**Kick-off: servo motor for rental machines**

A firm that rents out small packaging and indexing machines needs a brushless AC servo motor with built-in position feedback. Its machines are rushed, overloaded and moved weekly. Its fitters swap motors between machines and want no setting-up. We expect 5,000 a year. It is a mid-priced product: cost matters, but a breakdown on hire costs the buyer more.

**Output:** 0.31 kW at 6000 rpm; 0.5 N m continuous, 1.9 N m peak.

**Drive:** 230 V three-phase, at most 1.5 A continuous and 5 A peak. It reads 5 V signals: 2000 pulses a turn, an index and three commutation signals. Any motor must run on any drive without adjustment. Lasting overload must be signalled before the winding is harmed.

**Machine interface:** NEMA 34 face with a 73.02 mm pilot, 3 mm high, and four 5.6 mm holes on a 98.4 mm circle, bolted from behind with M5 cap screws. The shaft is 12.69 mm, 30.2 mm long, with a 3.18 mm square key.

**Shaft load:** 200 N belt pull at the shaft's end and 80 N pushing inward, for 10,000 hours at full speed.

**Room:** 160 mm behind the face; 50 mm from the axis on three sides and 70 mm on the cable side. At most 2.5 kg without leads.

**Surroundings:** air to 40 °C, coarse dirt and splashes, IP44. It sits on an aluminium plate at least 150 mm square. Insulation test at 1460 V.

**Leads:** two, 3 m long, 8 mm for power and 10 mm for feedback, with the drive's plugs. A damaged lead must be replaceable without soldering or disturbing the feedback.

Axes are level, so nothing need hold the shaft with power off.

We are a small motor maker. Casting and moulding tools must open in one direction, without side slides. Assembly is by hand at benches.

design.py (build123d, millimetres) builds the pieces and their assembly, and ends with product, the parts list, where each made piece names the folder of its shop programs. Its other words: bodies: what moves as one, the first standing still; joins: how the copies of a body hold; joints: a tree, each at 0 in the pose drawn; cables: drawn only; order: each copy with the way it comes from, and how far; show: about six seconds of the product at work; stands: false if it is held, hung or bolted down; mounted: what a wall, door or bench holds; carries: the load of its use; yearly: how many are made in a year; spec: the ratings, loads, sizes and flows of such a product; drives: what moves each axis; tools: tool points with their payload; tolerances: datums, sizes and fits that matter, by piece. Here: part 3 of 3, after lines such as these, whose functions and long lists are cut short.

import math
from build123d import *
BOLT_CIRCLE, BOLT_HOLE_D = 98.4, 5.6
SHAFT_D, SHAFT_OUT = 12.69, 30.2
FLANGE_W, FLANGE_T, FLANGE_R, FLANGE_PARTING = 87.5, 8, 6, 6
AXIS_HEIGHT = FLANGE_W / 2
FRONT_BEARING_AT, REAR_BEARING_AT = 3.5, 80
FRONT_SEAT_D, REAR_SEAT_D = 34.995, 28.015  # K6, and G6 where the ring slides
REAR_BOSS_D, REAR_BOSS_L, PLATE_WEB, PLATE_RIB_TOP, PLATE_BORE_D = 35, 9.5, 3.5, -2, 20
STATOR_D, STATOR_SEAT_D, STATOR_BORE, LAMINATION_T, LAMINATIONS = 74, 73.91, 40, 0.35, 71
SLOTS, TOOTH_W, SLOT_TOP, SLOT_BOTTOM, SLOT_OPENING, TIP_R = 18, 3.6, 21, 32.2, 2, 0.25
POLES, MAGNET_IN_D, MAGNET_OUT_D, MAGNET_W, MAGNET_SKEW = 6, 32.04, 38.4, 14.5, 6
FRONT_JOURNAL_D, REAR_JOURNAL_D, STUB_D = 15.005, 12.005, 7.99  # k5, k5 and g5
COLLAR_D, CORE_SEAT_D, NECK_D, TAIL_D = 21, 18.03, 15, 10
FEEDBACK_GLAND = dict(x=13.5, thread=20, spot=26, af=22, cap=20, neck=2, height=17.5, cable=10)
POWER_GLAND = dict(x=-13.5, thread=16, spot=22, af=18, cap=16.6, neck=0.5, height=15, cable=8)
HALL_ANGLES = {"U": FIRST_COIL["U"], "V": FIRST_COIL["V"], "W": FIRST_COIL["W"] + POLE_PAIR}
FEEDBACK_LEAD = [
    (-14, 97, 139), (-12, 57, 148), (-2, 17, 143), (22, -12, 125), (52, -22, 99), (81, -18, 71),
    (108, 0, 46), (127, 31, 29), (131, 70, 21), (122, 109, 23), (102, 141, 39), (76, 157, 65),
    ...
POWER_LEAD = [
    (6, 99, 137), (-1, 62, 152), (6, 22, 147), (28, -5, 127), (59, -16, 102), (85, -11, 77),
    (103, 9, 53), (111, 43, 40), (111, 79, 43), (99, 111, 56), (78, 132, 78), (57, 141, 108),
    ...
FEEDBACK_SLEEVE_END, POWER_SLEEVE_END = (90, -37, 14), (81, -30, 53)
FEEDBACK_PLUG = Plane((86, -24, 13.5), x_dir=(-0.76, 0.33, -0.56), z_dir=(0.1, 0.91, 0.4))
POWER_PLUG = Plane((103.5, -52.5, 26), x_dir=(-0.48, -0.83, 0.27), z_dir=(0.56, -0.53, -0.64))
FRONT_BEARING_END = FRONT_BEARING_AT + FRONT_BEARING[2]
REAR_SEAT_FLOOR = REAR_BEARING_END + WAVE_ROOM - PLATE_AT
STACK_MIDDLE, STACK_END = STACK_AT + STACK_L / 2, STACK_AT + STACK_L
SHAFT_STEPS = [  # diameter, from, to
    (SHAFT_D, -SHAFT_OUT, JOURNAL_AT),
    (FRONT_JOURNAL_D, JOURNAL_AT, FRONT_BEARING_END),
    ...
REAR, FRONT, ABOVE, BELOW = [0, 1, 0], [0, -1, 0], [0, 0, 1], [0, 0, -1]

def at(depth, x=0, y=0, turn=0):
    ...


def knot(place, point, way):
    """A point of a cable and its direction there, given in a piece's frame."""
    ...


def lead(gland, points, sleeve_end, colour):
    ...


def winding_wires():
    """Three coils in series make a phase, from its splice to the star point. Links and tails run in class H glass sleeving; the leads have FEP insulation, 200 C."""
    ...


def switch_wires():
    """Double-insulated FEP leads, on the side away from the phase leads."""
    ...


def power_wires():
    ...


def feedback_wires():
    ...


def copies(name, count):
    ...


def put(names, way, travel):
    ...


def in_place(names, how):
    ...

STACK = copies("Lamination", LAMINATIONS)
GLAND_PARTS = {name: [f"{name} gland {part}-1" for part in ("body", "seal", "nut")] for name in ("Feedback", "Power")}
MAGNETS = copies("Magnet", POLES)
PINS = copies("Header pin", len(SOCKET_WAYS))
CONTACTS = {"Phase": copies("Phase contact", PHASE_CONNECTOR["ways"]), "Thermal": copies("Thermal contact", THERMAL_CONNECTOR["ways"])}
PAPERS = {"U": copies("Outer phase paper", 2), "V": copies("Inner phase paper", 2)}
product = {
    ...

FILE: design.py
    # Supply, from a separate servo drive that also holds the fuses, the current limit and the stop circuit:
    #   U, V, W: 230 V three-phase, 1.1 A rated, 3.8 A peak; power plug, 18 AWG cores, phase plug and connector,
    #     stranded 22 AWG leads, phase splices, three coils a phase, star splice.
    #   Earth: power plug, green core, ring lug on the bare rear plate; housing, flange and cover through their screws, on bare seats.
    #   +5 V, 150 mA, and ground: feedback plug, encoder plug, board (read head, Hall latches, line driver).
    #   A, B, index as RS-422 pairs, commutation U, V, W and shield: board, encoder plug, feedback plug, the drive's inputs.
    #   Thermal switch: 24 V, 10 mA; thermal connector and plug, feedback plug, the drive's over-temperature input.
    "cables": [
        lead(FEEDBACK_GLAND, FEEDBACK_LEAD, FEEDBACK_SLEEVE_END, "#4a4646"),
        lead(POWER_GLAND, POWER_LEAD, POWER_SLEEVE_END, "#5c5658"),
        *winding_wires(),
        *switch_wires(),
        *power_wires(),
        *feedback_wires(),
    ],
    "order": [
        {"group": "stack", "steps": [{"put": [STACK[0]]}, *[put(name, REAR, 5) for name in STACK[1:]]]},
        {"group": "stator", "steps": [
            {"put": ["@stack"]},
            put(copies("Slot liner", SLOTS), REAR, 34),
            # The inserting tool draws each phase in together with its wedges, and the end turns are formed afterwards
            put(copies("Slot wedge", SLOTS), REAR, 34),
            *[in_place(copies(f"Coil {phase}", 3), "wound") for phase in "UVW"],
            *[put([names[end] for names in PAPERS.values()], way, 12) for end, way in enumerate((FRONT, REAR))],
            put("Thermal switch-1", REAR, 12),
            in_place(copies("End turn tape", 2), "wound"),
            in_place(copies("Lacing", 2), "tied"),
            # The splices are crimped on the free tails at the bench, laid down and tied; then the stator is varnished.
            put(["Star splice-1", *copies("Phase splice", 3)], REAR, 10),
            in_place("Splice tie-1", "tied"),
        ]},
        {"group": "wound housing", "steps": [{"put": ["Housing-1"]}, put("@stator", REAR, 70), put("Stator screw-1", BELOW, 10)]},
        {"group": "rotor", "steps": [
            {"put": ["Shaft-1"]},
            put("Magnet spacer-1", REAR, 80),
            put("Rotor core-1", REAR, 80),
            *[put(name, knot(at(0, turn=k * 360 / POLES), (0, 0, 0), (1, 0, 0))[2], 10) for k, name in enumerate(MAGNETS)],
            in_place("Rotor band-1", "wound"),
            # The rotor is balanced to G2.5 with epoxy putty on both ends. A fixture that holds it by the keyway
            # then magnetises it, the first, third and fifth magnet with north outward.
            put(["Rear bearing inner-1", "Rear bearing outer-1"], REAR, 35),
        ]},
        # The bearing comes with its seal fitted
        {"group": "front bearing", "steps": [{"put": ["Front bearing inner-1", "Front bearing outer-1"]}, put("Front bearing seal-1", FRONT, 3)]},
        {"group": "front shield", "steps": [
            {"put": ["Front flange-1"]},
            put("@front bearing", REAR, 20),
            # The shim is the thickest that lets the circlip in, 0.1 to 0.3 in steps of 0.05. It locks the outer ring,
            # so that thrust on the shaft doesn't lift the code disc out of the read head's range.
            put("Bearing shim-1", REAR, 8),
            put("Bore circlip-1", REAR, 8),
            put("O-ring-1", REAR, 12),
        ]},
        *[{"group": f"{kind} connector", "steps": [{"put": [f"{kind} connector-1"]}, put(names, FRONT, 32)]} for kind, names in CONTACTS.items()],
        # The connectors hang on the stator's leads: they are entered as the plate is offered up, and pulled home from behind.
        {"group": "rear shield", "steps": [
            {"put": ["Rear plate-1"]},
            put("O-ring-2", FRONT, 10),
            put("Wave washer-1", FRONT, 15),
            *[put(f"@{kind} connector", FRONT, 42) for kind in CONTACTS],
        ]},
        # The header comes with its pins in it
        {"group": "header", "steps": [{"put": ["Encoder header-1"]}, put(PINS, REAR, 10)]},
        {"group": "board", "steps": [{"put": ["Encoder board-1"]}, put(["Read head-1", "Line driver-1", *copies("Hall latch", len(HALL_ANGLES))], REAR, 8), put("@header", REAR, 8)]},
        {"group": "disc", "steps": [{"put": ["Encoder hub-1"]}, put("Hub dowel-1", REAR, 10), put("Commutation ring-1", FRONT, 5), put("Code disc-1", FRONT, 5)]},
        {"group": "cover", "steps": [{"put": ["Cover-1"]}, put(GLAND_PARTS["Feedback"], ABOVE, 12), put(GLAND_PARTS["Power"], ABOVE, 12)]},
        {"put": ["@front shield"]},
        put("@rotor", REAR, 55),
        put("Shaft circlip-1", FRONT, 36),
        put("@wound housing", REAR, 110),
        put(copies("Front screw", 4), FRONT, 24),
        put("@rear shield", REAR, 40),
        put(copies("Plate screw", 4), REAR, 20),
        put("Encoder base-1", REAR, 25),
        *[put(copies(name, 2), REAR, 14) for name in ("Encoder washer", "Encoder spring washer", "Encoder screw")],
        put("@board", REAR, 20),
        put(copies("Board screw", 2), REAR, 10),
        put("@disc", REAR, 15),
        put("Set screw-1", ABOVE, 8),
        put("Encoder cap-1", REAR, 20),
        put(copies("Cap screw", 2), REAR, 16),
        # With the shaft driven, the base is trimmed in its slots until signal U switches with the voltage U-V.
        put("Cover gasket-1", REAR, 25),
        put("Earth lug-1", REAR, 15),
        put("Earth washer-1", REAR, 15),
        put("Earth screw-1", REAR, 15),
        put(["Phase plug-1", "Thermal plug-1", "Encoder plug-1"], REAR, 20),
        put("@cover", REAR, 60),
        put(copies("Cover screw", 4), REAR, 60),
        put(["Key-1", "Label-1", "Warning sign-1"], ABOVE, 8),
        put("Power marker-1", list(Vector(POWER_LEAD[-1]) - Vector(POWER_LEAD[-2])), 25),
        put("Power sleeve-1", list(Vector(POWER_SLEEVE_END) - Vector(POWER_LEAD[-1])), 25),
        put("Feedback marker-1", list(Vector(FEEDBACK_LEAD[-1]) - Vector(FEEDBACK_LEAD[-2])), 25),
        put("Feedback sleeve-1", list(Vector(FEEDBACK_SLEEVE_END) - Vector(FEEDBACK_LEAD[-1])), 12),
        put("Feedback plug-1", list(FEEDBACK_PLUG.z_dir), 10),
        put("Power plug-1", list(POWER_PLUG.z_dir), 10),
        in_place(["Front cable tie-1", "Rear cable tie-1"], "tied"),
    ],
    "show": [
        {"move": {"shaft": 90}, "seconds": 0.7},
        {"move": {"shaft": 180}, "seconds": 0.7},
        {"move": {"shaft": -180}, "seconds": 1.4},
        {"move": {"shaft": 1440}, "seconds": 3.2, "steady": True},
    ],
    "carries": [{"on": ["Shaft-1"], "newtons": 200}],  # the pull of a belt
    # The shrink fit, the press fit of the core and the bearings' fits lie evenly about their sizes as drawn.
    "tolerances": {
        "Lamination": {"features": [{"at": [STATOR_D / 2, 0, LAMINATION_T / 2], "size": [-0.045, 0.045]}]},
        "Housing": {"features": [{"at": [STATOR_SEAT_D / 2, 0, STACK_MIDDLE - FLANGE_T], "size": "JS7"}]},
        "Shaft": {"features": [{"at": [d / 2, 0, (start + end) / 2], "size": "js5"} for d, start, end in SHAFT_STEPS if d in (FRONT_JOURNAL_D, CORE_SEAT_D, REAR_JOURNAL_D)]},
        "Front flange": {"features": [{"at": [FRONT_SEAT_D / 2, 0, (FRONT_BEARING_AT + FRONT_BEARING_END) / 2], "size": "JS6"}]},
        "Rear plate": {"features": [{"at": [REAR_SEAT_D / 2, 0, (REAR_SEAT_FLOOR - REAR_BOSS_L) / 2], "size": "JS6"}]},
    },
    "stands": False,
    "mounted": ["Front flange-1"],
    "spec": {
        "grams": 2100,
        "volts": 230,
        "watts": 310,
        "ip": 44,
        "mates": [["Front flange-1", f"PCD {BOLT_CIRCLE}"]],  # NEMA 34
        "loads": [{"joint": "shaft", "newton_metres": 1.9}, {"on": "Shaft-1", "newtons": 80, "way": REAR, "at": [0, -SHAFT_OUT, AXIS_HEIGHT]}],
    },
}
